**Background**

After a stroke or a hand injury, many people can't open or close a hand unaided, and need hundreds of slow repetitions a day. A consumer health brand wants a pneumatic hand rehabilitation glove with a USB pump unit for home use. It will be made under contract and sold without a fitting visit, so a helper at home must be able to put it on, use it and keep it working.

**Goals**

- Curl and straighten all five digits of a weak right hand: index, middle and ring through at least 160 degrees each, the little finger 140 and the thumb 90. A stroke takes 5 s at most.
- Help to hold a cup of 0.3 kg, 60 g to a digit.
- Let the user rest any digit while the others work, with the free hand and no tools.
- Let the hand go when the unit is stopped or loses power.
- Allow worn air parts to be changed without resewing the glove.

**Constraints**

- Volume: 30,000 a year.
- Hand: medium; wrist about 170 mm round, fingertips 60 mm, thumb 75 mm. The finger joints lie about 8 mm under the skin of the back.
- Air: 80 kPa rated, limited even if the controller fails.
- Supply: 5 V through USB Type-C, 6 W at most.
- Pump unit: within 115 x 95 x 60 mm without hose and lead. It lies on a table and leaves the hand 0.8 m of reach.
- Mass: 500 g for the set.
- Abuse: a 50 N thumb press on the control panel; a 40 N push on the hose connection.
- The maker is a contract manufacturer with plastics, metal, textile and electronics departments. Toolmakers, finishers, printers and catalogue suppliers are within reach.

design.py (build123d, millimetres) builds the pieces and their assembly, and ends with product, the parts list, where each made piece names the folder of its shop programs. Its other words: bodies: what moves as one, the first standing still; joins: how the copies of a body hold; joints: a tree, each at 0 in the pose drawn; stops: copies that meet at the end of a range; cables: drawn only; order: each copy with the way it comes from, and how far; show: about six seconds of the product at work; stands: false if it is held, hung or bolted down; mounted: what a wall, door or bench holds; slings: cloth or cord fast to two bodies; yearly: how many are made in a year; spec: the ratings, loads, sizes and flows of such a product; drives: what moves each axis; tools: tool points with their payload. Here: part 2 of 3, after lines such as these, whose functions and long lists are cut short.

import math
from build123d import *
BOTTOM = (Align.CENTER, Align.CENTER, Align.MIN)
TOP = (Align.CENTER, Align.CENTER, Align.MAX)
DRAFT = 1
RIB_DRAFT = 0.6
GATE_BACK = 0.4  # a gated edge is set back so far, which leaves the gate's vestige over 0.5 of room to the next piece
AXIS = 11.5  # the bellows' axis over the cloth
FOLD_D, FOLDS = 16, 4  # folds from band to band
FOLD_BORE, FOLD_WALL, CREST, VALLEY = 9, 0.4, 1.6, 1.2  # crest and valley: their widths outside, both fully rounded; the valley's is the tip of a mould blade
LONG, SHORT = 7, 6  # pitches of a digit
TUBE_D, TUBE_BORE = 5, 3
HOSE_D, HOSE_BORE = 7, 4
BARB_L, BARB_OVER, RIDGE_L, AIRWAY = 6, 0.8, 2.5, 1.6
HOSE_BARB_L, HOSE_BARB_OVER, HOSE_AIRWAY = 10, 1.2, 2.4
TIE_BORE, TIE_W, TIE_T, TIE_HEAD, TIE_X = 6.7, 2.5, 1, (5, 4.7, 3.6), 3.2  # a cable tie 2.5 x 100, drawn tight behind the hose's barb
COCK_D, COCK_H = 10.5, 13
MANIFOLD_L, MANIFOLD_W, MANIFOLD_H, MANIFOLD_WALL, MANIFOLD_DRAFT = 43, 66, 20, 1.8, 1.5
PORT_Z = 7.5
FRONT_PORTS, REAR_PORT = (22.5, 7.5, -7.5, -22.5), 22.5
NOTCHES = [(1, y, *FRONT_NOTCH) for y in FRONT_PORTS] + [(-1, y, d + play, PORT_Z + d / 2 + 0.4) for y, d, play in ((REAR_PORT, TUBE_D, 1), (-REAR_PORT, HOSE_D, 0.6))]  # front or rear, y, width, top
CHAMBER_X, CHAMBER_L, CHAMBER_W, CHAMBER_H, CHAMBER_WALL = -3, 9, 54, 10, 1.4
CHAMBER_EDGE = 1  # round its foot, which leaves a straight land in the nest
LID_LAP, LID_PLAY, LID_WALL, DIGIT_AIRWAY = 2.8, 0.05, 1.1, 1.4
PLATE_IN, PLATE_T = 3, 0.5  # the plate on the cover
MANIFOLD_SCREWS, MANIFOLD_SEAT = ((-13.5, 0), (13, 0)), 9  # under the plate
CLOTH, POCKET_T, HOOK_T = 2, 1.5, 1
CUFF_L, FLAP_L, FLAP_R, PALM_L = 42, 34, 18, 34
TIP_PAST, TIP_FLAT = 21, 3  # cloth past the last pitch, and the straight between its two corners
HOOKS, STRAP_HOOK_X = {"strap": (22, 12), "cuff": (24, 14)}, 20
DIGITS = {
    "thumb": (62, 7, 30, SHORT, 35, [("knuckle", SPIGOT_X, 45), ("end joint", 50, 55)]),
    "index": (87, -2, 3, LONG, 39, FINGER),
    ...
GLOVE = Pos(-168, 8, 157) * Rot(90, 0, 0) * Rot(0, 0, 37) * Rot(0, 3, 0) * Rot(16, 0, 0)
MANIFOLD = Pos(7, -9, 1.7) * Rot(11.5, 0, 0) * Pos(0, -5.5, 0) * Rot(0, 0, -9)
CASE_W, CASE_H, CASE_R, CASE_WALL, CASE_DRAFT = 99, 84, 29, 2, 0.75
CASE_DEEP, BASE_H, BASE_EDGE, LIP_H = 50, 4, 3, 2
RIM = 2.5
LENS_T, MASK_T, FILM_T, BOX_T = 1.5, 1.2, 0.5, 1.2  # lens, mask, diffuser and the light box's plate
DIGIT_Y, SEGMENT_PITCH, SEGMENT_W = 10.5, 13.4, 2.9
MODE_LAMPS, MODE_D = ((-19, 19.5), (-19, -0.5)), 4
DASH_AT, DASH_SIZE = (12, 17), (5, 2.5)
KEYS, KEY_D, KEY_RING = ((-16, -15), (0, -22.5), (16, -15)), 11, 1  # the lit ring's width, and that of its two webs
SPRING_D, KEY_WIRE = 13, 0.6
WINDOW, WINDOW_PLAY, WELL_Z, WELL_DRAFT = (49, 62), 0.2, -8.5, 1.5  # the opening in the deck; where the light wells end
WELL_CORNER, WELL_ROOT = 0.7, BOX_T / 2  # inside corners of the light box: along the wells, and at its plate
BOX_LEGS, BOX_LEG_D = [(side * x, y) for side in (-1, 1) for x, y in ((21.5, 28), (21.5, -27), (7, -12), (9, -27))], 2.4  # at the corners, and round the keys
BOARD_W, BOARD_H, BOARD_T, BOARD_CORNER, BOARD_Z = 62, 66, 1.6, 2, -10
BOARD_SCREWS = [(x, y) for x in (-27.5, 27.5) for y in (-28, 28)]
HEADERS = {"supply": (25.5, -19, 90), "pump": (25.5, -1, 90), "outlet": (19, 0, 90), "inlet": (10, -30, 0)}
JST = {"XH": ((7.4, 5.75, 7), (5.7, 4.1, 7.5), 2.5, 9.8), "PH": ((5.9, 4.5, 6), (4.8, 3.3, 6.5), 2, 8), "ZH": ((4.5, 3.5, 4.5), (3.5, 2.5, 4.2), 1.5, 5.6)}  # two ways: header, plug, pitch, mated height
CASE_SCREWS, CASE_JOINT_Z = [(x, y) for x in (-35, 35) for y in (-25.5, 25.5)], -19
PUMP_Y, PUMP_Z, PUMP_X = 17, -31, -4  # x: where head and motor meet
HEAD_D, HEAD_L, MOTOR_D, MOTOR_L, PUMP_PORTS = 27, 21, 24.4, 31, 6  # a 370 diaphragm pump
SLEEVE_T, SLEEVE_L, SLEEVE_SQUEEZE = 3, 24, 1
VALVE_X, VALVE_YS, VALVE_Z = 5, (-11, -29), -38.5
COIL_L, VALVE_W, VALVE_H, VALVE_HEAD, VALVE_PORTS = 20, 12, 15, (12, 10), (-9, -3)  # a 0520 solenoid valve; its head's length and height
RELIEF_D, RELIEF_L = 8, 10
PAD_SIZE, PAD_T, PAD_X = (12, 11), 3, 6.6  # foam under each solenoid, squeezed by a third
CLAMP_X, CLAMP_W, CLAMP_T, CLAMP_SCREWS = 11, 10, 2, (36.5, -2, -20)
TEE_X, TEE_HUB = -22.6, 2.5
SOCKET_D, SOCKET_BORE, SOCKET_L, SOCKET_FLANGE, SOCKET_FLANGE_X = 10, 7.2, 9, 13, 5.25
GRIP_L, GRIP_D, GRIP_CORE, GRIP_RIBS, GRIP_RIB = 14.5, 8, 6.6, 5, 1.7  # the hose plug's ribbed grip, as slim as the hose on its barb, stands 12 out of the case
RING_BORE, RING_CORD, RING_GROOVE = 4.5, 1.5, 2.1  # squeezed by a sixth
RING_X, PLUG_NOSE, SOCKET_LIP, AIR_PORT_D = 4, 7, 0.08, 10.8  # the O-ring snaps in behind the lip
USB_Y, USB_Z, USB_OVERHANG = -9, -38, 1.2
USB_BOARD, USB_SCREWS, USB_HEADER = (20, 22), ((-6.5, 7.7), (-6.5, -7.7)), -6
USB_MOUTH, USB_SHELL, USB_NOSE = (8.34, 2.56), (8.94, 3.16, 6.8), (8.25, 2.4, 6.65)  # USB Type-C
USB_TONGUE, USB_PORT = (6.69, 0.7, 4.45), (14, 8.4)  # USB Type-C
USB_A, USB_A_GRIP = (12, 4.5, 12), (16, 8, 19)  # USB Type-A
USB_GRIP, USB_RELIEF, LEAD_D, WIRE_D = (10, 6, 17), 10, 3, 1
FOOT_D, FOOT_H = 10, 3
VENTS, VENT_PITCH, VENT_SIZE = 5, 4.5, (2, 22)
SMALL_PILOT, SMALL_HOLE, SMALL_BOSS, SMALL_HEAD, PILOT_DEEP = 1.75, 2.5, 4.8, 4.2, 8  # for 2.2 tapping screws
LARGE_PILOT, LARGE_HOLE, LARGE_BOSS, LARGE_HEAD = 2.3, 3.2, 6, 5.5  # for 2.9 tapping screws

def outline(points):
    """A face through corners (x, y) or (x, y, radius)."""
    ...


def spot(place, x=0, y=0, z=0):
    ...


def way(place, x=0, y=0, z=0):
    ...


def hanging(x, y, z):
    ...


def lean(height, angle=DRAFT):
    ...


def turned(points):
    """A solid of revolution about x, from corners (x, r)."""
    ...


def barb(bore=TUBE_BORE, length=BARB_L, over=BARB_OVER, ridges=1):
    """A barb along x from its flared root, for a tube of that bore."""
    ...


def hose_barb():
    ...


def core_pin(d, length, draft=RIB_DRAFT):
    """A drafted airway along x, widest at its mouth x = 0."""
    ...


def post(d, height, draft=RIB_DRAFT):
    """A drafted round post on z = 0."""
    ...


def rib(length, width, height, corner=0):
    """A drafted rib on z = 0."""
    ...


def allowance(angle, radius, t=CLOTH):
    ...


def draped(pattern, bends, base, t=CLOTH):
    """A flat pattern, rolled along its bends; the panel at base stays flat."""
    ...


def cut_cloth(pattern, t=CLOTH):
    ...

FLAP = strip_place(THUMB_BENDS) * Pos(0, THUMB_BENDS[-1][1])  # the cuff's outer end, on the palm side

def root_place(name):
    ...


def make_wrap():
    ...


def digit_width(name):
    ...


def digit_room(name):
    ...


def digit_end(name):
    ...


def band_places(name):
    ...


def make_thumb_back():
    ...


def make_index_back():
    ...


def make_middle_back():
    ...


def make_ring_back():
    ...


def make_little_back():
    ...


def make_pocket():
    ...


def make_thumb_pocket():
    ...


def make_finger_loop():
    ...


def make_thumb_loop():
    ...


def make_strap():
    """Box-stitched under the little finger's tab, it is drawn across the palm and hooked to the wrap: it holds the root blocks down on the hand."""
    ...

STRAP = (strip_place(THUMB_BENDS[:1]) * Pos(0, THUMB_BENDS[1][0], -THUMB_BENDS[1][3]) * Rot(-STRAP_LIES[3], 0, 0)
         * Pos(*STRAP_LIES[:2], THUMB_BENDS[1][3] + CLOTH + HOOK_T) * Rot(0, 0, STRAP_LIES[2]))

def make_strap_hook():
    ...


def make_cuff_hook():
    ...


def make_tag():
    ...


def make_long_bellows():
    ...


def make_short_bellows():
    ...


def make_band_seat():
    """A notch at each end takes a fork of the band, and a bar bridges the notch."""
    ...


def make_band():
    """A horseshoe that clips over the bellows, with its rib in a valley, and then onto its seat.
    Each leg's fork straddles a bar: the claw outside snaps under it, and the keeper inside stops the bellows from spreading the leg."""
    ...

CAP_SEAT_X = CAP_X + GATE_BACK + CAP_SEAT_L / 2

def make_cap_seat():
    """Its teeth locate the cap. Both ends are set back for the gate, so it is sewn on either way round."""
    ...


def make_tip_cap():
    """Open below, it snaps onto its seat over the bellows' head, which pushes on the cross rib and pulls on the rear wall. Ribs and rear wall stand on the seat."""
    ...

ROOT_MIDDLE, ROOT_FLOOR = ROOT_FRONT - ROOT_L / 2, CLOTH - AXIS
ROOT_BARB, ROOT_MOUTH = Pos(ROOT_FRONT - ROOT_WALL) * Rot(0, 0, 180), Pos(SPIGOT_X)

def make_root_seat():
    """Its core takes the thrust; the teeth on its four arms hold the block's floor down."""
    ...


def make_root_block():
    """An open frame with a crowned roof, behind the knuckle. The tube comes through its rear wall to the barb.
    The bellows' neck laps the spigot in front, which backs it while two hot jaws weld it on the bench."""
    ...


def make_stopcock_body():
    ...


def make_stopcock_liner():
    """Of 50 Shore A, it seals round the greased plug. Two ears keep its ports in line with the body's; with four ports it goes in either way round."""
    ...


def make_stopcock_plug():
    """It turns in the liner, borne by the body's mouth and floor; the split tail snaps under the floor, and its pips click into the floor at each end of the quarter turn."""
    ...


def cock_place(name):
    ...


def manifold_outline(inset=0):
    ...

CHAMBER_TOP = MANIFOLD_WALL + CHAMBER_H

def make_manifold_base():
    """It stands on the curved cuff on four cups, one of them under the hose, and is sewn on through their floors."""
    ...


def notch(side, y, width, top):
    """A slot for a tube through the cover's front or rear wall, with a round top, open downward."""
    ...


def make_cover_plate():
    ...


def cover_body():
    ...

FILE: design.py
def make_manifold_cover():
    wall, roof = MANIFOLD_WALL, MANIFOLD_H - PLATE_T - MANIFOLD_WALL
    with BuildPart() as cover:
        add(cover_body())
        with BuildSketch(Plane.XY.offset(wall)):
            add(manifold_outline(wall))
        extrude(amount=roof - wall, taper=MANIFOLD_DRAFT, mode=Mode.SUBTRACT)
        fillet(cover.edges().filter_by_position(Axis.Z, roof - 0.01, roof + 0.01), wall / 3)
        add([notch(*sizes) for sizes in NOTCHES], mode=Mode.SUBTRACT)
        with Locations(*[hanging(x, y, roof) for x, y in MANIFOLD_SCREWS]):  # wells for the screws
            add(post(SMALL_HEAD + 3.2, roof - MANIFOLD_SEAT))
            Cylinder(SMALL_HOLE / 2, roof - MANIFOLD_SEAT, align=BOTTOM, mode=Mode.SUBTRACT)
        with Locations(*[hanging(x, y, MANIFOLD_H) for x, y in MANIFOLD_SCREWS]):
            add(post(SMALL_HEAD + 0.7, MANIFOLD_H - MANIFOLD_SEAT - wall), mode=Mode.SUBTRACT)
        with Locations(*[hanging(CHAMBER_X, y, roof) for y in (-CHAMBER_W / 3, CHAMBER_W / 3)]):  # ribs that keep the distributor in its nest
            add(rib(CHAMBER_L, 1.2, roof - CHAMBER_TOP - CHAMBER_WALL - 0.3))
    return cover.part


FRONT_BARBS = [Pos(CHAMBER_X + CHAMBER_L / 2, y, PORT_Z) for y in FRONT_PORTS]
THUMB_BARB, HOSE_BARB = (Pos(CHAMBER_X - CHAMBER_L / 2, y, PORT_Z) * Rot(0, 0, 180) for y in (REAR_PORT, -REAR_PORT))


def make_distributor():
    """One chamber with the hose's barb and five for the digits; of rigid PVC, which the tubes' plasticiser does not craze."""
    with BuildPart() as chamber:
        with BuildSketch(Plane.XY.offset(PORT_Z)):
            with Locations((CHAMBER_X, 0)):
                middle = RectangleRounded(CHAMBER_L, CHAMBER_W, 2)
        extrude(amount=CHAMBER_TOP - PORT_Z, taper=RIB_DRAFT)
        extrude(chamber.faces().sort_by(Axis.Z)[0], amount=PORT_Z - MANIFOLD_WALL, taper=RIB_DRAFT)
        fillet(chamber.edges().group_by(Axis.Z)[0], CHAMBER_EDGE)
        with Locations(*FRONT_BARBS, THUMB_BARB):
            add(barb())
        with Locations(HOSE_BARB):
            add(hose_barb())
        with BuildSketch(Plane.XY.offset(CHAMBER_TOP)):
            with Locations((CHAMBER_X, 0)):
                RectangleRounded(CHAMBER_L - 2 * CHAMBER_WALL, CHAMBER_W - 2 * CHAMBER_WALL, 0.8)
        extrude(amount=CHAMBER_H - CHAMBER_WALL, dir=(0, 0, -1), taper=RIB_DRAFT, mode=Mode.SUBTRACT)
        fillet(chamber.faces().filter_by(Plane.XY).sort_by(Axis.Z)[1].edges(), CHAMBER_WALL / 2)
        with Locations(*[p * Pos(BARB_L) for p in (*FRONT_BARBS, THUMB_BARB)]):
            add(core_pin(DIGIT_AIRWAY, BARB_L + 2, 0), mode=Mode.SUBTRACT)
        with Locations(HOSE_BARB * Pos(HOSE_BARB_L)):
            add(core_pin(HOSE_AIRWAY, HOSE_BARB_L + 2), mode=Mode.SUBTRACT)
    return chamber.part


def make_distributor_lid():
    """Its spigot has the chamber's taper, and is solvent-cemented into it."""
    length, width = (size - 2 * (CHAMBER_WALL + LID_PLAY) for size in (CHAMBER_L, CHAMBER_W))
    with BuildPart() as lid:
        with BuildSketch():
            RectangleRounded(CHAMBER_L, CHAMBER_W, 2)
        extrude(amount=CHAMBER_WALL)
        with Locations(hanging(0, 0, 0)):
            add(rib(length, width, LID_LAP, 0.8 - LID_PLAY))
        with Locations((0, 0, -LID_LAP)):
            add(rib(length - 2 * LID_WALL, width - 2 * LID_WALL, LID_LAP, 0.5), mode=Mode.SUBTRACT)
    return lid.part


# ================================================================ pump unit
UNIT = Pos(0, 0, CASE_H / 2) * Rot(90, 0, 0)
PARTING, FLOOR = BASE_H - CASE_DEEP, CASE_WALL - CASE_DEEP
DECK_TOP = -LENS_T - MASK_T
DECK = DECK_TOP - CASE_WALL
WALL_X = CASE_W / 2 - CASE_WALL - lean(VALVE_Z - PARTING, CASE_DRAFT)  # the inside of the side wall, at the ports
SOCKET = Pos(0.2 - WALL_X, VALVE_YS[0], VALVE_Z)
AIR_PORT = Pos(-CASE_W / 2, VALVE_YS[0], VALVE_Z) * Rot(0, 0, 180)
USB = Pos(WALL_X - 0.3, USB_Y, USB_Z)  # the socket's mouth, on top of its board
USB_BOARD_AT = USB * Pos(-USB_OVERHANG - USB_BOARD[0] / 2, 0, -BOARD_T)
HEADER_AT = {name: hanging(x, y, BOARD_Z - BOARD_T) * Rot(0, 0, -turn) for name, (x, y, turn) in HEADERS.items()}  # pin 1 lies toward -x
SOCKET_HEADER = USB_BOARD_AT * Pos(USB_HEADER, 0, BOARD_T) * Rot(0, 0, 90)
SEGMENTS = [Pos(x * SEGMENT_PITCH / 2, DIGIT_Y + y * SEGMENT_PITCH / 2) * Rot(0, 0, turn) for x, y, turn in ((0, 2, 0), (1, 1, -90), (1, -1, -90), (0, -2, 180), (-1, -1, 90), (-1, 1, 90))]


def case_outline(inset=0):
    with BuildSketch() as sketch:
        RectangleRounded(CASE_W - 2 * inset, CASE_H - 2 * inset, CASE_R - inset)
    return sketch.face()


def usb_port():
    """Passes the grip of a USB Type-C plug."""
    with BuildPart() as port:
        with BuildSketch(Plane.YZ.offset(CASE_W / 2)):
            with Locations((USB_Y, USB_Z + USB_SHELL[1] / 2)):
                RectangleRounded(*USB_PORT, 3)
        extrude(amount=CASE_WALL + 0.5, dir=(-1, 0, 0), taper=DRAFT)
    return port.part


def make_case_shell():
    with BuildPart() as shell:
        with BuildSketch(Plane.XY.offset(PARTING)):
            add(case_outline())
        extrude(amount=-PARTING, taper=CASE_DRAFT)
        fillet(shell.edges().group_by(Axis.Z)[-1], 0.6)
        with BuildSketch(Plane.XY.offset(PARTING)):
            add(case_outline(CASE_WALL))
        extrude(amount=DECK - PARTING, taper=CASE_DRAFT, mode=Mode.SUBTRACT)
        fillet(shell.edges().filter_by_position(Axis.Z, DECK - 0.01, DECK + 0.01), CASE_WALL / 4)
        with BuildSketch():  # seat of lens and mask
            add(case_outline(RIM - 0.35))
        extrude(amount=-DECK_TOP, dir=(0, 0, -1), taper=DRAFT, mode=Mode.SUBTRACT)
        with BuildSketch(Plane.XY.offset(DECK_TOP)):
            RectangleRounded(*WINDOW, 3)
        extrude(amount=-CASE_WALL, mode=Mode.SUBTRACT)
        for spots, boss, pilot, z in ((BOARD_SCREWS, SMALL_BOSS, SMALL_PILOT, BOARD_Z), (CASE_SCREWS, LARGE_BOSS, LARGE_PILOT, CASE_JOINT_Z)):
            with Locations(*[hanging(x, y, DECK) for x, y in spots]):
                add(post(boss + 0.2, DECK - z))
            with Locations(*[(x, y, z) for x, y in spots]):
                add(post(pilot + 0.05, DECK + 0.6 - z), mode=Mode.SUBTRACT)
        with Locations(hanging(3 - WALL_X, VALVE_YS[0], DECK)):  # rib that keeps the air socket in its seat
            add(rib(7.5, 1.9, DECK - VALVE_Z - SOCKET_D / 2 - 0.25))
        with Locations(AIR_PORT):
            add(core_pin(AIR_PORT_D, CASE_WALL + 0.5), mode=Mode.SUBTRACT)
        add(usb_port(), mode=Mode.SUBTRACT)
    return shell.part


def make_case_base():
    cradle = MOTOR_D / 2 + SLEEVE_T - SLEEVE_SQUEEZE
    with BuildPart() as base:
        with BuildSketch(Plane.XY.offset(PARTING)):
            add(case_outline())
        extrude(amount=BASE_H, dir=(0, 0, -1), taper=DRAFT)
        fillet(base.edges().group_by(Axis.Z)[0], BASE_EDGE)
        with BuildSketch(Plane.XY.offset(PARTING)):  # lip that locates the shell
            add(case_outline(CASE_WALL + 0.2))
        extrude(amount=LIP_H, taper=3)
        with BuildSketch(Plane.XY.offset(PARTING + LIP_H)):
            add(case_outline(CASE_WALL + 1.4))
        extrude(amount=PARTING + LIP_H - FLOOR, dir=(0, 0, -1), taper=DRAFT, mode=Mode.SUBTRACT)
        fillet(base.edges().filter_by_position(Axis.Z, FLOOR - 0.01, FLOOR + 0.01), CASE_WALL / 2)
        with Locations(*[(CLAMP_X + x, PUMP_Y, FLOOR) for x in (-4, 4)]):  # the pump's cradle
            add(rib(1.5, 2 * cradle + 3.4, PUMP_Z - FLOOR - 3))
        with Locations((CLAMP_X, PUMP_Y, PUMP_Z)):
            Cylinder(cradle, SLEEVE_L, rotation=(0, 90, 0), mode=Mode.SUBTRACT)
        with Locations(*[(PUMP_X + x, PUMP_Y, FLOOR) for x in (-HEAD_L - 1.5, MOTOR_L + 1.5)]):  # end stops, which the pump meets only in a fall
            add(rib(1.5, 12, 7))
        for y in VALVE_YS:  # each solenoid's coil lies on its pad, between four ribs
            with Locations(*[(VALVE_X + COIL_L - 4, y + side * (VALVE_W / 2 + 0.9), FLOOR) for side in (-1, 1)]):
                add(rib(6, 1.3, 7))
            with Locations(*[(VALVE_X + x, y, FLOOR) for x in (-0.9, COIL_L + 0.9)]):
                add(rib(1.3, VALVE_W - 4, 3.5))
        flange = SOCKET * Pos(SOCKET_FLANGE_X, 0, FLOOR - VALVE_Z)
        with Locations(*[flange * Pos(side * 1.85) for side in (-1, 1)]):  # the air socket's flange sits between two ribs
            add(rib(1.5, SOCKET_FLANGE + 2, VALVE_Z - FLOOR))
        with Locations(*[flange * Pos(2.4, side * (SOCKET_FLANGE / 2 + 0.9)) for side in (-1, 1)]):  # cheeks that take the push on the hose's plug
            add(rib(10, 1.3, VALVE_Z - FLOOR))
        with Locations(SOCKET * Pos(SOCKET_L / 2)):
            Cylinder(SOCKET_D / 2 + 0.05, SOCKET_L, rotation=(0, 90, 0), mode=Mode.SUBTRACT)
        with Locations(USB * Pos(-3.5, 0, FLOOR - USB_Z)):  # under the USB socket
            add(rib(1.3, 6, USB_Z - BOARD_T - FLOOR))
        for x, y, z in [(CLAMP_X, y, PUMP_Z) for y in CLAMP_SCREWS] + [tuple(spot(USB_BOARD_AT, *at)) for at in USB_SCREWS]:
            with Locations((x, y, FLOOR)):
                add(post(SMALL_BOSS + 0.2, z - FLOOR))
            with Locations(hanging(x, y, z)):
                add(post(SMALL_PILOT + 0.05, min(z - FLOOR, PILOT_DEEP)), mode=Mode.SUBTRACT)
        with Locations(*[(CLAMP_X, y, -CASE_DEEP) for y in CLAMP_SCREWS]):  # the tall bosses are cored from behind
            add(post(SMALL_HOLE + 0.2, CASE_DEEP + PUMP_Z - PILOT_DEEP - CASE_WALL), mode=Mode.SUBTRACT)
        with Locations(*[(x, y, FLOOR) for x, y in CASE_SCREWS]):  # pillars for the case screws
            add(post(LARGE_HEAD + 3.8, CASE_JOINT_Z - FLOOR))
        with Locations(*[(x, y, -CASE_DEEP) for x, y in CASE_SCREWS]):
            add(post(LARGE_HEAD + 1.2, CASE_DEEP + CASE_JOINT_Z - CASE_WALL), mode=Mode.SUBTRACT)
            Cylinder(LARGE_HOLE / 2, CASE_DEEP + CASE_JOINT_Z, align=BOTTOM, mode=Mode.SUBTRACT)
        with BuildSketch(Plane.XY.offset(-CASE_DEEP)):  # the pump breathes through these
            with Locations((PUMP_X - HEAD_L / 2, PUMP_Y)):
                with GridLocations(VENT_PITCH, 0, VENTS, 1):
                    SlotOverall(VENT_SIZE[1], VENT_SIZE[0], rotation=90)
        extrude(amount=CASE_WALL, mode=Mode.SUBTRACT)
    return base.part


def segment(skew):
    """One bar of the digit; the points of the outer bars lie toward their outer edge."""
    x, y = SEGMENT_PITCH / 2 - 0.9 + skew, SEGMENT_W / 2
    return outline([(-x, skew), (skew + y - x, -y), (x - y - skew, -y), (x, skew), (x - y + skew, y), (y - skew - x, y)])


def lamp_windows():
    """The digit's seven bars, the dash and the two mode lamps."""
    return [*[place * segment(0.5) for place in SEGMENTS], Pos(0, DIGIT_Y) * segment(0), Pos(*DASH_AT) * Face.make_rect(*DASH_SIZE),
            *[Pos(*at) * Face(Wire.make_circle(MODE_D / 2)) for at in MODE_LAMPS]]


def make_lens():
    """One unbroken face of smoked acrylic, through which only what is lit shows."""
    with BuildPart() as lens:
        with BuildSketch():
            add(case_outline(RIM))
        extrude(amount=LENS_T)
    return lens.part


MASK_FLAT, BOX_FLAT = CASE_H / 2 - RIM - GATE_BACK, WINDOW[1] / 2 - WINDOW_PLAY - GATE_BACK


def make_light_mask():
    """A window for each lamp, and a ring for each key."""
    with BuildPart() as mask:
        with BuildSketch(Plane.XY.offset(DECK_TOP)):
            add(case_outline(RIM))
            split(bisect_by=Plane.XZ.offset(-MASK_FLAT))  # the gate's flat; the round corners locate it
            add(lamp_windows(), mode=Mode.SUBTRACT)
            with Locations(*KEYS):
                Circle(KEY_D / 2, mode=Mode.SUBTRACT)
                Circle(KEY_D / 2 - KEY_RING)
                Rectangle(KEY_RING, KEY_D + 1)
        extrude(amount=MASK_T)
    return mask.part


FILM_Z = DECK_TOP - FILM_T


def window_pattern():
    x, y = (size / 2 - WINDOW_PLAY for size in WINDOW)
    return [(-x, -y, 3), (x, -y, 3), (x, y, 3), (-x, y, 3)]


def make_diffuser():
    """Opal film behind all the windows."""
    return cut_cloth(window_pattern(), FILM_T)


def light_well(window):
    with BuildPart() as well:
        extrude(Pos(0, 0, WELL_Z) * window, amount=FILM_Z - WELL_Z, dir=(0, 0, 1), taper=WELL_DRAFT)
        if len(window.edges()) > 1:
            fillet(well.edges().filter_by_position(Axis.Z, WELL_Z + 1, FILM_Z - 1), WELL_CORNER)
    return well.part


def make_light_box():
    """A well for each lamp, which keeps its light from the next window. It lies in the deck's opening, and stands on the board."""
    top = FILM_Z - BOX_T
    with BuildPart() as box:
        with BuildSketch(Plane.XY.offset(top)):
            add(outline(window_pattern()))
            split(bisect_by=Plane.XZ.offset(-BOX_FLAT))  # the gate's flat; the round corners locate it
        extrude(amount=BOX_T)
        with BuildSketch(Plane.XY.offset(top)) as block:  # round the digit and the dash
            with Locations((0, DIGIT_Y)):
                Rectangle(SEGMENT_PITCH + SEGMENT_W + 2.6, 2 * SEGMENT_PITCH + SEGMENT_W + 2.6)
            with Locations(DASH_AT):
                Rectangle(DASH_SIZE[0] + 3, DASH_SIZE[1] + 2.6)
            fillet(block.vertices(), WELL_CORNER + BOX_T)
        extrude(amount=top - WELL_Z, dir=(0, 0, -1), taper=RIB_DRAFT)
        with Locations(*[hanging(x, y, top) for x, y in MODE_LAMPS]):
            add(post(MODE_D + 2.6, top - WELL_Z))
        with Locations(*[hanging(x, y, top) for x, y in BOX_LEGS]):
            add(post(BOX_LEG_D, top - BOARD_Z))
        with Locations(*[(0, DIGIT_Y + y * SEGMENT_PITCH / 2, WELL_Z) for y in (-1, 1)]):
            add(rib(*[SEGMENT_PITCH - SEGMENT_W - 2.4] * 2, top - WELL_Z, WELL_CORNER), mode=Mode.SUBTRACT)
        *floors, back = box.faces().filter_by_position(Axis.Z, top - 0.01, top + 0.01).sort_by(SortBy.AREA)
        fillet([edge for roots in (*floors, *back.inner_wires()) for edge in roots.edges()], WELL_ROOT)
        add([light_well(window) for window in lamp_windows()], mode=Mode.SUBTRACT)
        with Locations(*[(x, y, top) for x, y in KEYS]):
            Cylinder(SPRING_D / 2 + 0.3, BOX_T, align=BOTTOM, mode=Mode.SUBTRACT)
    return box.part


def make_touch_spring():
    """Stands on the board round a key's lamp, and presses on the diffuser: the key's electrode."""
    with BuildPart() as spring:
        Cylinder(SPRING_D / 2, FILM_Z - BOARD_Z, align=BOTTOM)
        Cylinder(SPRING_D / 2 - KEY_WIRE, FILM_Z - BOARD_Z, align=BOTTOM, mode=Mode.SUBTRACT)
    return spring.part


def bare_board(width, height, holes):
    with BuildPart() as board:
        with BuildSketch():
            RectangleRounded(width, height, BOARD_CORNER)
            with Locations(*holes):
                Circle(SMALL_HOLE / 2, mode=Mode.SUBTRACT)
        extrude(amount=BOARD_T)
    return board.part


def make_main_board():
    return bare_board(BOARD_W, BOARD_H, BOARD_SCREWS)


def make_socket_board():
    return bare_board(*USB_BOARD, USB_SCREWS)


def make_sleeve():
    return draped(*sleeve_pattern(), (SLEEVE_L / 2, 0.2), SLEEVE_T)


def sleeve_pattern():
    arc = allowance(345, MOTOR_D / 2, SLEEVE_T)
    return [(0, 0), (SLEEVE_L, 0), (SLEEVE_L, arc + 1), (0, arc + 1)], [((0, 0.5 + arc / 2), (SLEEVE_L, 0.5 + arc / 2), 345, MOTOR_D / 2)]


def pad_pattern():
    x, y = (size / 2 for size in PAD_SIZE)
    return [(-x, -y, 1), (x, -y, 1), (x, y, 1), (-x, y, 1)]


def make_solenoid_pad():
    return cut_cloth(pad_pattern(), PAD_T)


CLAMP_HOLES, CLAMP_HOLE = [Pos(0, y) * Rot(0, 90, 0) for y in CLAMP_SCREWS], (SMALL_HOLE + 0.05, CLAMP_T)


def make_clamp():
    """A saddle over the pump's sleeve, with a tail that lies on both solenoids."""
    inner, start, end = MOTOR_D / 2 + SLEEVE_T - SLEEVE_SQUEEZE, VALVE_YS[1] - VALVE_W / 2, CLAMP_SCREWS[0] + 2.8
    with BuildPart() as clamp:
        with BuildSketch(Plane.YZ):
            with Locations((PUMP_Y, 0)):
                Circle(inner + CLAMP_T)
            with Locations((start, 0)):
                Rectangle(end - start, CLAMP_T, align=Align.MIN)
                Rectangle(end - start, 2 * inner, align=(Align.MIN, Align.MAX), mode=Mode.SUBTRACT)
            with Locations((PUMP_Y, 0)):
                Circle(inner, mode=Mode.SUBTRACT)
        extrude(amount=CLAMP_W / 2, both=True, taper=RIB_DRAFT)
        with Locations(*CLAMP_HOLES):
            add(core_pin(*CLAMP_HOLE), mode=Mode.SUBTRACT)
    return clamp.part


def make_tee():
    arms, tip = [Rot(0, 0, turn) * Pos(TEE_HUB) for turn in (0, 180, 270)], TEE_HUB + BARB_L
    with BuildPart() as tee:
        with BuildSketch():
            RectangleRounded(2 * TEE_HUB, 2 * TEE_HUB, 0.5)
        extrude(amount=2, both=True, taper=DRAFT)
        with Locations(*arms):
            add(barb())
        with Locations(*[arm * Pos(BARB_L) for arm in arms[:2]]):
            add(core_pin(AIRWAY + 0.1, tip), mode=Mode.SUBTRACT)
        with Locations(arms[2] * Pos(BARB_L)):
            add(core_pin(AIRWAY - 0.1, tip), mode=Mode.SUBTRACT)
    return tee.part


def make_elbow():
    arms, tip = [Rot(0, 0, turn) * Pos(TEE_HUB) for turn in (0, 270)], TEE_HUB + BARB_L
    with BuildPart() as elbow:
        with BuildSketch():
            RectangleRounded(2 * TEE_HUB, 2 * TEE_HUB, 0.5)
        extrude(amount=2, both=True, taper=DRAFT)
        with Locations(*arms):
            add(barb())
        with Locations(arms[0] * Pos(BARB_L)):
            add(core_pin(AIRWAY + 0.1, tip + AIRWAY / 2), mode=Mode.SUBTRACT)
        with Locations(arms[1] * Pos(BARB_L)):
            add(core_pin(AIRWAY - 0.1, tip), mode=Mode.SUBTRACT)
    return elbow.part


def socket_bore():
    r, lip, floor = SOCKET_BORE / 2, SOCKET_BORE / 2 - SOCKET_LIP, SOCKET_L - 1.5
    return turned([(0, 0), (0, r + 0.4), (1, lip + 0.02), (RING_X - 1.6, lip), (RING_X - 0.8, r), (RING_X + 1.5, r - 0.03), (floor, lip - 0.05), (floor, 0)])


def make_air_socket():
    """Its mouth at x = 0 faces the wall; the barb points into the case."""
    with BuildPart() as socket:
        add(turned([(0, 0), (0, SOCKET_D / 2), (SOCKET_L, SOCKET_D / 2), (SOCKET_L, 0)]))
        with BuildSketch(Plane.XZ):
            with Locations((SOCKET_FLANGE_X, 0)):
                Rectangle(2, SOCKET_D)
        extrude(amount=SOCKET_FLANGE / 2, both=True, taper=RIB_DRAFT)
        with Locations(Pos(SOCKET_L)):
            add(barb())
        add(socket_bore(), mode=Mode.SUBTRACT)
        with Locations(Pos(SOCKET_L + BARB_L)):
            add(core_pin(AIRWAY, BARB_L + 1.5), mode=Mode.SUBTRACT)
    return socket.part


PLUG_L = PLUG_NOSE + GRIP_L + HOSE_BARB_L
PLUG_MOUTHS = [Pos(PLUG_NOSE), Pos(PLUG_NOSE - PLUG_L) * Rot(0, 0, 180)]

def make_hose_plug():
    """Finger and thumb hold its ribs, and push it into the air socket up to its collar; it pulls out the same way."""
    nose, groove, end = SOCKET_BORE / 2 - SOCKET_LIP - 0.12, RING_BORE / 2 + 0.1, PLUG_NOSE
    near, far = RING_X - RING_GROOVE / 2, RING_X + RING_GROOVE / 2
    starts = [k * (GRIP_L - GRIP_RIB) / (GRIP_RIBS - 1) - GRIP_L for k in range(GRIP_RIBS)]
    sizes = [GRIP_D] * (GRIP_RIBS - 1) + [SOCKET_D]
    ribs = [point for x, d in zip(starts, sizes) for point in ((x, GRIP_CORE / 2), (x, d / 2, 0.4), (x + GRIP_RIB, d / 2, 0.4), (x + GRIP_RIB, GRIP_CORE / 2))]
    with BuildPart() as plug:
        add(turned([(-GRIP_L, 0), *ribs[1:-1], (0, nose), (near, nose), (near, groove), (far, groove), (far, nose), (end - 0.5, nose), (end, nose - 0.4), (end, 0)]))
        with Locations(Pos(-GRIP_L) * Rot(0, 0, 180)):
            add(hose_barb())
        with Locations(*PLUG_MOUTHS):
            add(core_pin(HOSE_AIRWAY, PLUG_L / 2), mode=Mode.SUBTRACT)
    return plug.part


# ================================================================ bought parts
def make_o_ring():
    with BuildPart() as ring:
        Torus((RING_BORE + RING_CORD) / 2, RING_CORD / 2)
    return ring.part


def tapping_screw(d, length, head, height):
    with BuildPart() as screw:
        with BuildSketch(Plane.XZ):
            add(outline([(0, -length), (d / 10, -length), (d / 2, 0.8 * d - length), (d / 2, 0), (head / 2, 0), (head / 2, 0.58 * height), (head / 3, height), (0, height)]))
        revolve(axis=Axis.Z)
        with Locations(Pos(0, 0, height), Pos(0, 0, height) * Rot(0, 0, 90)):
            Box(d, d / 5, 0.6 * height, align=TOP, mode=Mode.SUBTRACT)
    return screw.part


def make_small_screw():
    return tapping_screw(2.2, 6.5, SMALL_HEAD, 1.83)


def make_case_screw():
    return tapping_screw(2.9, 9.5, LARGE_HEAD, 2.41)


def make_foot():
    with BuildPart() as foot:
        Cone(0.42 * FOOT_D, FOOT_D / 2, FOOT_H, align=TOP)
    return foot.part


def with_barbs(body, places):
    with BuildPart() as unit:
        add(body)
        with Locations(*places):
            add(barb())
        with Locations(*[place * Pos(BARB_L) for place in places]):
            add(core_pin(AIRWAY, BARB_L + 2), mode=Mode.SUBTRACT)
    return unit.part


PUMP = Pos(PUMP_X, PUMP_Y, PUMP_Z)
PUMP_BARBS = [Pos(-HEAD_L, 0, z) * Rot(0, 0, 180) for z in (-PUMP_PORTS, PUMP_PORTS)]  # outlet, inlet
VALVES = [Pos(VALVE_X, y, VALVE_Z) for y in VALVE_YS]  # at the unit's outlet to the glove, and at its inlet from the room
VALVE_BARBS = [Pos(-VALVE_HEAD[0]) * Rot(0, 0, 180), *[Pos(x, 0, VALVE_HEAD[1] / 2) * Rot(0, -90, 0) for x in VALVE_PORTS]]  # common, open at rest, open with current
MOTOR_TAGS, MOTOR_TAG_PITCH = Pos(MOTOR_L + 3, -3) * Rot(0, -90, 0), 16  # the tips of the terminals, z along the wires
COIL_PINS, COIL_PIN_PITCH = hanging(COIL_L - 4.5, 0, VALVE_H / 2 + 1.5), 3


def make_pump_head():
    r = HEAD_D / 2
    return with_barbs(turned([(0, 0), (0, r), (-9, r), (-9, r - 0.4), (-10, r - 0.4), (-10, r), (-15, r), (-15, r - 0.4), (-16, r - 0.4), (-16, r), (-HEAD_L, r, 1), (-HEAD_L, 0)]), PUMP_BARBS)


def make_pump_motor():
    with BuildPart() as motor:
        add(turned([(0, 0), (0, MOTOR_D / 2), (MOTOR_L, MOTOR_D / 2, 1), (MOTOR_L, 3.2), (MOTOR_L + 1.5, 3.2), (MOTOR_L + 1.5, 0)]))
        with Locations(*[MOTOR_TAGS * Pos(side * MOTOR_TAG_PITCH / 2) for side in (-1, 1)]):
            Box(0.5, 2, 3, align=BOTTOM)
    return motor.part


def make_valve_body():
    with BuildPart() as body:
        with Locations((-VALVE_HEAD[0] / 2, 0, 0)):
            Box(VALVE_HEAD[0], VALVE_W, VALVE_HEAD[1])
        fillet(body.edges().filter_by(Axis.X), 1.5)
    return with_barbs(body.part, VALVE_BARBS)


def make_valve_coil():
    with BuildPart() as coil:
        with Locations((COIL_L / 2, 0, 0)):
            Box(COIL_L, VALVE_W, VALVE_H)
            fillet(coil.edges().filter_by(Axis.Y), 1)
            Box(COIL_L - 3, VALVE_W, VALVE_H - 2.4, mode=Mode.SUBTRACT)
            Cylinder(VALVE_W / 2 - 0.3, COIL_L - 3, rotation=(0, 90, 0))
        with Locations(*[COIL_PINS * Pos(side * COIL_PIN_PITCH / 2) for side in (-1, 1)]):
            Box(0.8, 0.8, 1.5, align=BOTTOM)
    return coil.part


def make_relief_valve():
    r = RELIEF_D / 2
    return with_barbs(turned([(0, 0), (0, r), (RELIEF_L, r, 0.8), (RELIEF_L, 1), (RELIEF_L - 2, 1), (RELIEF_L - 2, 0)]), [Rot(0, 0, 180)])


def make_cable_tie():
    r = TIE_BORE / 2
    with BuildPart() as tie:
        with Locations((-r - TIE_T / 2, 0, -r - TIE_HEAD[2] / 2)):
            Box(*TIE_HEAD)
        fillet(tie.edges().filter_by(Axis.Z), TIE_T)
        with BuildSketch(Plane.XZ):
            Circle(r + TIE_T)
            Rectangle(r + TIE_T, r + TIE_T, align=Align.MAX)
            Circle(r, mode=Mode.SUBTRACT)
            Rectangle(r, r, align=Align.MAX, mode=Mode.SUBTRACT)
        extrude(amount=TIE_W / 2, both=True)
    return tie.part


def jst_header(series):
    size, body, pitch, top = JST[series]
    with BuildPart() as header:
        Box(*size, align=BOTTOM)
        with Locations((0, 0, top)):
            Box(*body, align=TOP, mode=Mode.SUBTRACT)
        with Locations((0, size[1] / 2, size[2] / 2)):  # keyway
            Box(pitch - 0.2, size[1], size[2], align=BOTTOM, mode=Mode.SUBTRACT)
    return header.part


def jst_plug(series):
    size, body, pitch, top = JST[series]
    with BuildPart() as plug:
        with Locations((0, 0, top)):
            Box(body[0] + 0.04, body[1] + 0.04, body[2], align=TOP)
        with Locations((0, size[1] / 4, top)):  # key
            Box(pitch - 0.4, size[1] / 2 - 0.2, top - size[2] / 2 - 0.2, align=TOP)
    return plug.part


def make_large_header():
    return jst_header("XH")


def make_large_plug():
    return jst_plug("XH")


def make_header():
    return jst_header("PH")


def make_lead_plug():
    return jst_plug("PH")


def make_small_header():
    return jst_header("ZH")


def make_small_plug():
    return jst_plug("ZH")


def make_usb_socket():
    width, height, length = USB_SHELL
    with BuildPart() as socket:
        with BuildSketch(Plane.YZ):
            with Locations((0, height / 2)):
                RectangleRounded(width, height, 1.3)
        extrude(amount=-length)
        with BuildSketch(Plane.YZ):
            with Locations((0, height / 2)):
                RectangleRounded(*USB_MOUTH, 1.1)
        extrude(amount=0.5 - length, mode=Mode.SUBTRACT)
        with Locations((0.5 - length + USB_TONGUE[2] / 2, 0, height / 2)):
            Box(USB_TONGUE[2], *USB_TONGUE[:2])
    return socket.part


def make_usb_nose():
    with BuildPart() as nose:
        with BuildSketch(Plane.YZ):
            RectangleRounded(*USB_NOSE[:2], 1.1)
        extrude(amount=-USB_NOSE[2])
        with Locations((-USB_NOSE[2], 0, 0)):  # its contacts pinch the socket's tongue
            Box(11, USB_TONGUE[0] - 0.04, USB_TONGUE[1] - 0.04, mode=Mode.SUBTRACT)
    return nose.part


def make_charger_nose():
    width, height, length = USB_A
    with BuildPart() as nose:
        with BuildSketch(Plane.YZ):
            RectangleRounded(width, height, 0.5)
        extrude(amount=-length)
        with Locations((-length, 0, height / 2 - 1.3)):
            Box(18, width - 0.6, 2, mode=Mode.SUBTRACT)
    return nose.part


def usb_grip(width, height, length):
    with BuildPart() as grip:
        with BuildSketch(Plane.YZ):
            RectangleRounded(width, height, 2.6)
        extrude(amount=length)
        fillet(grip.edges().group_by(Axis.X)[-1], 1)
        ribs = [p for k in range(4) for x, r in [(length + k * USB_RELIEF / 4, 3 - k * 0.2)] for p in ((x, 2), (x + 0.9, 2), (x + 0.9, r), (x + USB_RELIEF / 4, r))]
        add(turned([(length, 0), *ribs, (length + USB_RELIEF, 0)]))
    return grip.part


def make_usb_grip():
    return usb_grip(*USB_GRIP)


def make_charger_grip():
    return usb_grip(*USB_A_GRIP)


USB_PLUG = UNIT * USB * Pos(0.35, 0, USB_SHELL[1] / 2)
CHARGER_PLUG = Pos(130, -275, USB_A_GRIP[1] / 2) * Rot(0, 0, 85)  # the lead's far end lies on the table


# ---- Soft tubes, cut to length and drawn as they lie
def tube_along(path, d=TUBE_D, bore=TUBE_BORE):
    with BuildPart() as tube:
        with BuildSketch(Plane(path @ 0, z_dir=path % 0)):
            Circle(d / 2)
            Circle(bore / 2, mode=Mode.SUBTRACT)
        sweep(path=path)
    return tube.part


def tube_between(a, b):
    """From the root of barb a to that of barb b, in one easy curve."""
    straight = BARB_L + 0.5
    with BuildLine() as path:
        Line(spot(a), spot(a, straight))
        Spline(spot(a, straight), spot(b, straight), tangents=(way(a, 1), way(b, -1)))
        Line(spot(b, straight), spot(b))
    return tube_along(path.wire())


def tube_round(a, b, corners, radius):
    with BuildLine() as path:
        FilletPolyline(spot(a), *corners, spot(b), radius=radius)
    return tube_along(path.wire())


def cock_barb(name, side):
    return cock_place(name) * Rot(0, 0, 90 - 90 * side) * Pos(COCK_D / 2)


def feed_tube(name):
    return tube_between(MANIFOLD * FRONT_BARBS[list(DIGITS).index(name) - 1], cock_barb(name, -1))


def root_tube(name):
    return tube_between(cock_barb(name, 1), root_place(name) * Pos(0, 0, AXIS) * ROOT_BARB)


LOOP_BACK, LOOP_R, TAG_BACK = (38, 45), 17, 22  # the thumb's tube behind its two barbs; the tag behind its stopcock


def make_thumb_feed_tube():
    a, b = MANIFOLD * THUMB_BARB, cock_barb("thumb", -1)
    return tube_round(a, b, [spot(a, LOOP_BACK[0]), spot(b, LOOP_BACK[1])], LOOP_R)


HOSE_WAY = [(-222, 2, 86), (-256, -35, 42), (-272, -150, 8), (-265, -285, 4.2), (-195, -365, 4.2), (-120, -295, 4.2), (-105, -160, 4.5), (-115, -59, 9), (-110, -4, 17), (-89, 31, 23)]  # a metre long


def make_hose():
    a, b = GLOVE * MANIFOLD * HOSE_BARB, UNIT * SOCKET * Pos(-GRIP_L) * Rot(0, 0, 180)
    with BuildLine() as path:
        Line(spot(a), spot(a, MANIFOLD_L / 2))
        Spline(spot(a, MANIFOLD_L / 2), *HOSE_WAY, spot(b, HOSE_BARB_L + 1), tangents=(way(a, 1), way(b, -1)), tangent_scalars=(1, 1))
        Line(spot(b, HOSE_BARB_L + 1), spot(b))
    return tube_along(path.wire(), HOSE_D, HOSE_BORE)


LINK_REACH = VALVE_X - VALVE_HEAD[0] - TEE_X  # from a tee's middle to the root of the barb that a link tube joins it to
INNER_R = 12  # least bend radius of the tubes in the case: under full suction they kink at about 10
OUTLET_WAY, INLET_WAY = [(-41, -11, -17.9)], [(-17.5, 10, -14.5), (-23, -1.5, -14.5), (-45, -14, -13.5)]  # corners of their ways
# Over each solenoid's two ports, of which the first leads to the pump's outlet and the second to its inlet
(OUT_1, IN_1), (OUT_2, IN_2) = ([Pos(spot(valve * port, LINK_REACH)) for port in VALVE_BARBS[1:]] for valve in VALVES)
ASIDE, UPRIGHT = Pos(VALVE_YS[1] - VALVE_YS[0]), Rot(90, 0, 0)
TEES = [Pos(TEE_X, VALVE_YS[0], VALVE_Z), OUT_1 * ASIDE, IN_1 * Rot(0, 0, 90) * UPRIGHT]  # in the glove's line, with the relief valve on its branch; on the pump's outlet; on its inlet
ELBOWS = [OUT_1 * Rot(0, 0, 180) * UPRIGHT, OUT_2 * Rot(0, 0, 180) * UPRIGHT, OUT_2 * ASIDE * Rot(0, 0, 90), IN_2 * Rot(0, 0, 90) * UPRIGHT]
LINK_TUBES = [fitting * Rot(0, 0, turn) * Pos(TEE_HUB) for fitting, turns in zip([TEES[0], *ELBOWS, TEES[2]], [(0, 180, 270), (0, 270), (0, 270), (0,), (0, 270), (270,)]) for turn in turns]
RELIEF = TEES[0] * Rot(0, 0, 270) * Pos(LINK_REACH)


def make_link_tube():
    return tube_along(Edge.make_line((0, 0, 0), (LINK_REACH - TEE_HUB - 1, 0, 0)))


def make_outlet_tube():
    a, b = TEES[1] * Rot(0, 0, 180) * Pos(TEE_HUB), PUMP * PUMP_BARBS[0]
    return tube_round(a, b, [*OUTLET_WAY, spot(b, BARB_L + INNER_R + 0.5)], INNER_R)


def make_inlet_tube():
    """In one wide loop, over the pump's head."""
    a, b = TEES[2] * Pos(TEE_HUB), PUMP * PUMP_BARBS[1]
    return tube_round(a, b, [spot(a, BARB_L + INNER_R - 0.5), *INLET_WAY, spot(b, BARB_L + INNER_R + 0.5)], INNER_R)


# ================================================================ assembly
if __name__ == "__main__":
    on_axis, under, under_flange = Pos(0, 0, AXIS), Pos(0, 0, -CLOTH), Pos(0, 0, -CLOTH - POCKET_T)
    long_bellows, short_bellows, band, cap, root = make_long_bellows(), make_short_bellows(), make_band(), make_tip_cap(), make_root_block()
    band_seat, cap_seat, root_seat = make_band_seat(), make_cap_seat(), make_root_seat()
    cock_body, cock_plug, finger_pocket, loop = make_stopcock_body(), make_stopcock_plug(), make_pocket(), make_finger_loop()
    small_screw, case_screw, foot = make_small_screw(), make_case_screw(), make_foot()
    large_header, large_plug, small_header, small_plug = make_large_header(), make_large_plug(), make_small_header(), make_small_plug()
    supply_ends, solenoid_ends = [HEADER_AT["supply"], SOCKET_HEADER], [HEADER_AT["outlet"], HEADER_AT["inlet"]]
    liner, pad, tee, elbow = make_stopcock_liner(), make_solenoid_pad(), make_tee(), make_elbow()
    spring, valve_body, valve_coil, link_tube = make_touch_spring(), make_valve_body(), make_valve_coil(), make_link_tube()
    pockets = [GLOVE * digit_end(name) * hanging(TIP_PAST - digit_room(name)[2], 0, -CLOTH) for name in DIGITS]
    loops = [GLOVE * root_place(name) * Pos(DIGITS[name][4], -digit_width(name) / 2) * under_flange for name in DIGITS]
    manifold = GLOVE * MANIFOLD
    screws = [UNIT * hanging(x, y, BOARD_Z - BOARD_T) for x, y in BOARD_SCREWS] + [UNIT * Pos(CLAMP_X, y, PUMP_Z + CLAMP_T) for y in CLAMP_SCREWS]
    screws += [UNIT * USB_BOARD_AT * Pos(x, y, BOARD_T) for x, y in USB_SCREWS] + [manifold * Pos(x, y, MANIFOLD_SEAT + MANIFOLD_WALL) for x, y in MANIFOLD_SCREWS]
    assembly = Compound(children=[
        GLOVE * make_wrap(),  # Wrap-1
        GLOVE * FLAP * Pos(CUFF_L / 2, FLAP_L - 11, -HOOK_T) * make_cuff_hook(),  # Cuff hook-1
        GLOVE * STRAP * make_strap(),  # Strap-1
        GLOVE * STRAP * Pos(STRAP_HOOK_X, 0, -HOOK_T) * make_strap_hook(),  # Strap hook-1
        *[GLOVE * root_place(name) * Pos(ROOT_MIDDLE, 0, CLOTH) * root_seat for name in DIGITS],  # Root seat
        *[GLOVE * root_place(name) * on_axis * root for name in DIGITS],  # Root block
        *[GLOVE * place * band_seat for name in DIGITS for place in band_places(name)],  # Band seat
        *[GLOVE * place * on_axis * band for name in DIGITS for place in band_places(name)],  # Band
        *[GLOVE * digit_end(name) * Pos(CAP_SEAT_X) * cap_seat for name in DIGITS],  # Cap seat
        *[GLOVE * digit_end(name) * on_axis * cap for name in DIGITS],  # Tip cap
        *[GLOVE * root_place(name) * on_axis * long_bellows for name in DIGITS if DIGITS[name][3] == LONG],  # Long bellows
        *[GLOVE * root_place(name) * on_axis * short_bellows for name in DIGITS if DIGITS[name][3] == SHORT],  # Short bellows
        GLOVE * root_place("thumb") * under * make_thumb_back(),  # Thumb back-1
        GLOVE * root_place("index") * under * make_index_back(),  # Index back-1
        GLOVE * root_place("middle") * under * make_middle_back(),  # Middle back-1
        GLOVE * root_place("ring") * under * make_ring_back(),  # Ring back-1
        GLOVE * root_place("little") * under * make_little_back(),  # Little back-1
        pockets[0] * make_thumb_pocket(),  # Thumb pocket-1
        *[place * finger_pocket for place in pockets[1:]],  # Pocket
        loops[0] * make_thumb_loop(),  # Thumb loop-1
        *[place * loop for place in loops[1:]],  # Finger loop
        *[GLOVE * cock_place(name) * cock_body for name in DIGITS],  # Stopcock body
        *[GLOVE * cock_place(name) * liner for name in DIGITS],  # Stopcock liner
        *[GLOVE * cock_place(name) * cock_plug for name in DIGITS],  # Stopcock plug
        GLOVE * make_thumb_feed_tube(),  # Thumb feed tube-1
        GLOVE * feed_tube("index"),  # Index feed tube-1
        GLOVE * feed_tube("middle"),  # Middle feed tube-1
        GLOVE * feed_tube("ring"),  # Ring feed tube-1
        GLOVE * feed_tube("little"),  # Little feed tube-1
        GLOVE * root_tube("thumb"),  # Thumb root tube-1
        GLOVE * root_tube("index"),  # Index root tube-1
        GLOVE * root_tube("middle"),  # Middle root tube-1
        GLOVE * root_tube("ring"),  # Ring root tube-1
        GLOVE * root_tube("little"),  # Little root tube-1
        GLOVE * cock_place("thumb") * Pos(-COCK_D / 2 - TAG_BACK) * Rot(56, 0, 0) * Pos(0, 0, TUBE_D / 2) * make_tag(),  # Tag-1
        manifold * make_manifold_base(),  # Manifold base-1
        manifold * make_manifold_cover(),  # Manifold cover-1
        manifold * Pos(0, 0, MANIFOLD_H - PLATE_T) * make_cover_plate(),  # Cover plate-1
        manifold * make_distributor(),  # Distributor-1
        manifold * Pos(CHAMBER_X, 0, CHAMBER_TOP) * make_distributor_lid(),  # Distributor lid-1
        Location() * make_hose(),  # Hose-1
        manifold * HOSE_BARB * Pos(TIE_X) * Rot(180, 0, 90) * make_cable_tie(),  # Cable tie-1
        UNIT * SOCKET * make_hose_plug(),  # Hose plug-1
        UNIT * SOCKET * Pos(RING_X) * Rot(0, 90, 0) * make_o_ring(),  # O-ring-1
        UNIT * make_case_shell(),  # Case shell-1
        UNIT * make_case_base(),  # Case base-1
        UNIT * Pos(0, 0, -LENS_T) * make_lens(),  # Lens-1
        UNIT * make_light_mask(),  # Light mask-1
        UNIT * Pos(0, 0, FILM_Z) * make_diffuser(),  # Diffuser-1
        UNIT * make_light_box(),  # Light box-1
        UNIT * Pos(0, 0, BOARD_Z - BOARD_T) * make_main_board(),  # Main board-1
        *[UNIT * Pos(x, y, BOARD_Z) * spring for x, y in KEYS],  # Touch spring
        UNIT * USB_BOARD_AT * make_socket_board(),  # Socket board-1
        UNIT * USB * make_usb_socket(),  # USB socket-1
        USB_PLUG * make_usb_nose(),  # USB nose-1
        USB_PLUG * make_usb_grip(),  # USB grip-1
        CHARGER_PLUG * make_charger_nose(),  # Charger nose-1
        CHARGER_PLUG * make_charger_grip(),  # Charger grip-1
        *[UNIT * place * large_header for place in supply_ends],  # Large header
        *[UNIT * place * large_plug for place in supply_ends],  # Large plug
        UNIT * HEADER_AT["pump"] * make_header(),  # Header-1
        UNIT * HEADER_AT["pump"] * make_lead_plug(),  # Lead plug-1
        *[UNIT * place * small_header for place in solenoid_ends],  # Small header
        *[UNIT * place * small_plug for place in solenoid_ends],  # Small plug
        UNIT * PUMP * make_pump_head(),  # Pump head-1
        UNIT * PUMP * make_pump_motor(),  # Pump motor-1
        UNIT * Pos(CLAMP_X - SLEEVE_L / 2 + 1, PUMP_Y, PUMP_Z) * Rot(-90, 0, 0) * Pos(0, -0.5, -MOTOR_D / 2 - SLEEVE_T) * make_sleeve(),  # Sleeve-1
        *[UNIT * Pos(VALVE_X + PAD_X, y, FLOOR) * pad for y in VALVE_YS],  # Solenoid pad
        UNIT * VALVES[0] * valve_body,  # Outlet solenoid body-1
        UNIT * VALVES[0] * valve_coil,  # Outlet solenoid coil-1
        UNIT * VALVES[1] * valve_body,  # Inlet solenoid body-1
        UNIT * VALVES[1] * valve_coil,  # Inlet solenoid coil-1
        UNIT * Pos(CLAMP_X, 0, PUMP_Z) * make_clamp(),  # Clamp-1
        *[UNIT * place * tee for place in TEES],  # Tee
        *[UNIT * place * elbow for place in ELBOWS],  # Elbow
        UNIT * RELIEF * make_relief_valve(),  # Relief valve-1
        UNIT * SOCKET * make_air_socket(),  # Air socket-1
        *[UNIT * place * link_tube for place in LINK_TUBES],  # Link tube
        UNIT * make_outlet_tube(),  # Outlet tube-1
        UNIT * make_inlet_tube(),  # Inlet tube-1
        *[place * small_screw for place in screws],  # Small screw
        *[UNIT * hanging(x, y, CASE_JOINT_Z - CASE_WALL) * case_screw for x, y in CASE_SCREWS],  # Case screw
        *[UNIT * Pos(x, y, -CASE_DEEP) * foot for x, y in CASE_SCREWS],  # Foot
    ])


# ================================================================ product
def made(name, material, finish, **more):
    return {name: {"folder": name.lower().replace(" ", "_"), "material": material, "finish": finish, **more}}


def bought(name, what, material, finish, **more):
    return {name: {"bought": what, "material": material, "finish": finish, **more}}


ORANGE, THREAD, BLACK, WHITE = "#f5a02a fabric", "#c0700f fabric", "#1c1c1e plastic", "white plastic"
BACKS = [f"{name.title()} back" for name in DIGITS]
BRANCHES = [f"{name.title()} {part} tube" for name in DIGITS for part in ("feed", "root")]
INNER_TUBES = ["Link tube", "Outlet tube", "Inlet tube"]
RELIEF_KPA, PUMP_KPA, SUCTION_KPA = 80, 100, 50
PUMP_UNIT = f"diaphragm air pump with 370 motor, 5 V 3 W, 3.5 l/min, +{PUMP_KPA} and -{SUCTION_KPA} kPa"
ELASTOMER = "polyolefin elastomer (ethylene-octene), 65 Shore A, 10 MPa"
STRETCH_CLOTH = "high-stretch neoprene faced with nylon jersey, 0.35 MPa at most to 30%"
# The outlet solenoid's common port is the glove, the inlet solenoid's the room. At rest both lie on the tee of the pump's outlet; with current, each changes to the tee of its inlet.
# Bend: pump and inlet solenoid. Straighten: pump and outlet solenoid. With no current the glove is open to the room both ways, past the pump, and lets the hand go.
# The relief valve on the glove's line opens at the rated 80 kPa, whatever the controller does and however many stopcocks are shut; suction ends at the pump's -50 kPa.
SOLENOIDS = {side: f"miniature 3/2 solenoid air valve 0520 with three barbs, to {PUMP_KPA} kPa, 5 V 1.2 W ({side.lower()})" for side in ("Outlet", "Inlet")}
OUTLET_SOLENOID, INLET_SOLENOID = ([f"{side} solenoid {part}-1" for part in ("body", "coil")] for side in SOLENOIDS)
TYPE_C, TYPE_A = (f"USB plug, Type-{kind}, moulded on its lead, 2 A" for kind in "CA")
PIECES = [
    # "fabric" is neoprene faced with nylon jersey, which stretches to twice its length; the wrap's face is loop pile, and the hooks are nylon tape
    made("Wrap", "fabric", "#151516 fabric"), made("Cuff hook", "fabric", "#151516 fabric"), made("Strap hook", "fabric", "#151516 fabric"),
    made("Strap", "fabric", ORANGE), *[made(name, "fabric", ORANGE, grade=STRETCH_CLOTH) for name in (*BACKS, "Pocket", "Thumb pocket", "Finger loop", "Thumb loop")],
    # The elastomer is the softest of the low-density polyethylenes: it is blown like them, and welds to HDPE.
    *[made(f"{name} bellows", "LDPE", BLACK, grade=ELASTOMER, flexible=True) for name in ("Long", "Short")],
    made("Root block", "HDPE", BLACK), made("Band", "PP", BLACK), made("Tip cap", "PP", BLACK), *[made(f"{name} seat", "acetal (POM)", BLACK) for name in ("Root", "Band", "Cap")],
    made("Manifold base", "PC-ABS", BLACK),
    made("Manifold cover", "PC-ABS", "#232325 plastic"), made("Cover plate", "PC", "#3c3c3e plastic"), made("Distributor", "PVC", WHITE), made("Distributor lid", "PVC", WHITE),
    *[made(name, "acetal (POM)", WHITE) for name in ("Stopcock body", "Stopcock plug")], made("Stopcock liner", "silicone", "white rubber"), made("Tag", "PET", WHITE, flexible=True),
    *[made(name, "PC-ABS", "#f7b449 plastic") for name in ("Case shell", "Case base")],
    made("Lens", "acrylic", "#303034 clear"), made("Light mask", "ABS", "#050505 plastic"), made("Diffuser", "PET", WHITE), made("Light box", "ABS", WHITE),
    made("Main board", "FR4", "black plastic"), made("Socket board", "FR4", "green plastic"), made("Touch spring", "stainless steel 304", "nickel"),
    *[made(name, "foam", "dark grey foam") for name in ("Sleeve", "Solenoid pad")], made("Clamp", "ABS", WHITE), made("Tee", "PP", WHITE), made("Elbow", "PP", WHITE),
    made("Air socket", "acetal (POM)", WHITE), made("Hose plug", "acetal (POM)", BLACK),
    *[bought(name, "soft PVC tube 5 x 3, from the coil", "rubber", BLACK, tube=TUBE_D) for name in BRANCHES],
    *[bought(name, "silicone tube 5 x 3, from the coil", "silicone", "#e8e8e4 rubber", tube=TUBE_D) for name in INNER_TUBES],
    bought("Hose", "soft PVC hose 7 x 4, from the coil", "rubber", "#2b2b2d rubber", tube=HOSE_D),
    bought("Pump head", PUMP_UNIT, "ABS", BLACK, grams=15), bought("Pump motor", PUMP_UNIT, "steel", "zinc steel", grams=47),
    *[bought(f"{side} solenoid body", what, "acetal", WHITE, grams=2) for side, what in SOLENOIDS.items()],
    *[bought(f"{side} solenoid coil", what, "steel", "zinc steel", grams=13) for side, what in SOLENOIDS.items()],
    bought("Relief valve", f"miniature spring relief valve for air, opens at {RELIEF_KPA} kPa, barb for 3 mm bore", "acetal", WHITE, grams=1),
    bought("Cable tie", "cable tie 2.5 x 100, nylon, 80 N", "pa66", "natural white nylon", grams=0.3, flexible=True),
    bought("USB socket", "USB Type-C receptacle, 6 pins, power only, 3 A", "stainless steel 304", "nickel", grams=0.6),
    bought("USB nose", TYPE_C, "stainless steel 304", "nickel", grams=0.4), bought("USB grip", TYPE_C, "PVC", WHITE, grams=2),
    bought("Charger nose", TYPE_A, "stainless steel 304", "nickel", grams=1.3), bought("Charger grip", TYPE_A, "PVC", WHITE, grams=4),
    bought("Large header", "JST XH header B2B-XH-A, 3 A", "PA6", WHITE, grams=0.25), bought("Large plug", "JST XHP-2 plug on its two wires, 3 A", "PA6", WHITE, grams=0.2),
    bought("Small header", "JST ZH header B2B-ZR, 1 A", "PA6", WHITE, grams=0.07), bought("Small plug", "JST ZHR-2 plug on its two wires, 1 A", "PA6", WHITE, grams=0.05),
    bought("Header", "JST PH header B2B-PH-K, 2 A", "PA6", WHITE, grams=0.15), bought("Lead plug", "JST PHR-2 plug on its two wires, 2 A", "PA6", WHITE, grams=0.1),
    {"O-ring": {"bought": "ORING 4.5x1.5"}, "Small screw": {"bought": "TAPPING 2.2x6.5"}, "Case screw": {"bought": "TAPPING 2.9x9.5"}, "Foot": {"bought": "FOOT 10x3"}},
]

COUNTS = {}


def next_copy(piece):
    COUNTS[piece] = COUNTS.get(piece, 0) + 1
    return f"{piece}-{COUNTS[piece]}"


def copies(piece, count, first=1):
    return [f"{piece}-{k}" for k in range(first, first + count)]


def xyz(vector):
    return [round(v, 3) for v in vector]


def put(what, place, x=0, y=0, z=0, travel=40):
    return {"put": [what] if isinstance(what, str) else what, "from": xyz(way(place, x, y, z)), "travel": travel}


def threaded(*tubes):  # a soft tube is bent to its way and pushed onto its two barbs
    return [{"put": [tube], "in_place": "threaded"} for tube in tubes]


BOARD_HEADERS, BOARD_PLUGS = ["Large header-1", "Header-1", *copies("Small header", 2)], ["Large plug-1", "Lead plug-1", *copies("Small plug", 2)]
bodies = {"base": ["Wrap-1", "Case shell-1"]}
joints, drives, slings, tools, flows, stops, back_steps, digit_steps, cock_steps, finger_ends = ([] for _ in range(10))
joins = [
    *[["Wrap-1", part, "sew"] for part in ("Cuff hook-1", "Strap-1", "Manifold base-1")], ["Strap-1", "Strap hook-1", "sew"],
    ["Distributor-1", "Distributor lid-1", "glue"], ["Hose-1", "Distributor-1", "press"], ["Cable tie-1", "Hose-1", "clamp"], ["Hose-1", "Hose plug-1", "press"],
    ["Cover plate-1", "Manifold cover-1", "glue"], ["Tag-1", "Thumb feed tube-1", "glue"], ["Light mask-1", "Case shell-1", "glue"], ["Sleeve-1", "Pump motor-1", "glue"],
    *[[part, "Light mask-1", "glue"] for part in ("Lens-1", "Diffuser-1")],
    *[[part, "Case base-1", "glue"] for part in copies("Foot", 4) + copies("Solenoid pad", 2)],
    ["USB nose-1", "USB socket-1", "press"], ["O-ring-1", "Air socket-1", "press"], ["Large header-2", "Large plug-2", "press"], *[[*pair, "press"] for pair in zip(BOARD_HEADERS, BOARD_PLUGS)],
    *[[spring, "Main board-1", "solder"] for spring in copies("Touch spring", len(KEYS))],
    *[[header, "Main board-1", "solder"] for header in BOARD_HEADERS],
    ["Large header-2", "Socket board-1", "solder"], ["USB socket-1", "Socket board-1", "solder"],
    *[[tube, end, "press"] for tube, *ends in (
        ("Link tube-1", "Tee-1", OUTLET_SOLENOID[0]), ("Link tube-2", "Tee-1", "Air socket-1"), ("Link tube-3", "Tee-1", "Relief valve-1"),
        ("Link tube-4", "Elbow-1", "Tee-2"), ("Link tube-5", "Elbow-1", OUTLET_SOLENOID[0]), ("Link tube-6", "Elbow-2", "Elbow-3"), ("Link tube-7", "Elbow-2", INLET_SOLENOID[0]),
        ("Link tube-8", "Elbow-3", "Tee-2"), ("Outlet tube-1", "Tee-2", "Pump head-1"),
        ("Link tube-9", "Elbow-4", "Tee-3"), ("Link tube-10", "Elbow-4", INLET_SOLENOID[0]), ("Link tube-11", "Tee-3", OUTLET_SOLENOID[0]), ("Inlet tube-1", "Tee-3", "Pump head-1")) for end in ends],
]

# The air pushes on the folds' mean diameter with 9.8 N at the relief valve's pressure. The wearer's joints lie JOINT_DEEP under the cloth's middle.
# In a full curl the cloth stretches by 28, or 30%, and the bellows grows by 68, or 2.6 a fold. The folds then hold back FOLD_FORCE, and the back with its flanges CLOTH_FORCE.
JOINT_DEEP, FOLD_FORCE, CLOTH_FORCE = 9, 2.1, 7.5
THRUST, ARM = RELIEF_KPA / 1000 * math.pi * ((FOLD_D + FOLD_BORE) / 4) ** 2, AXIS + CLOTH / 2
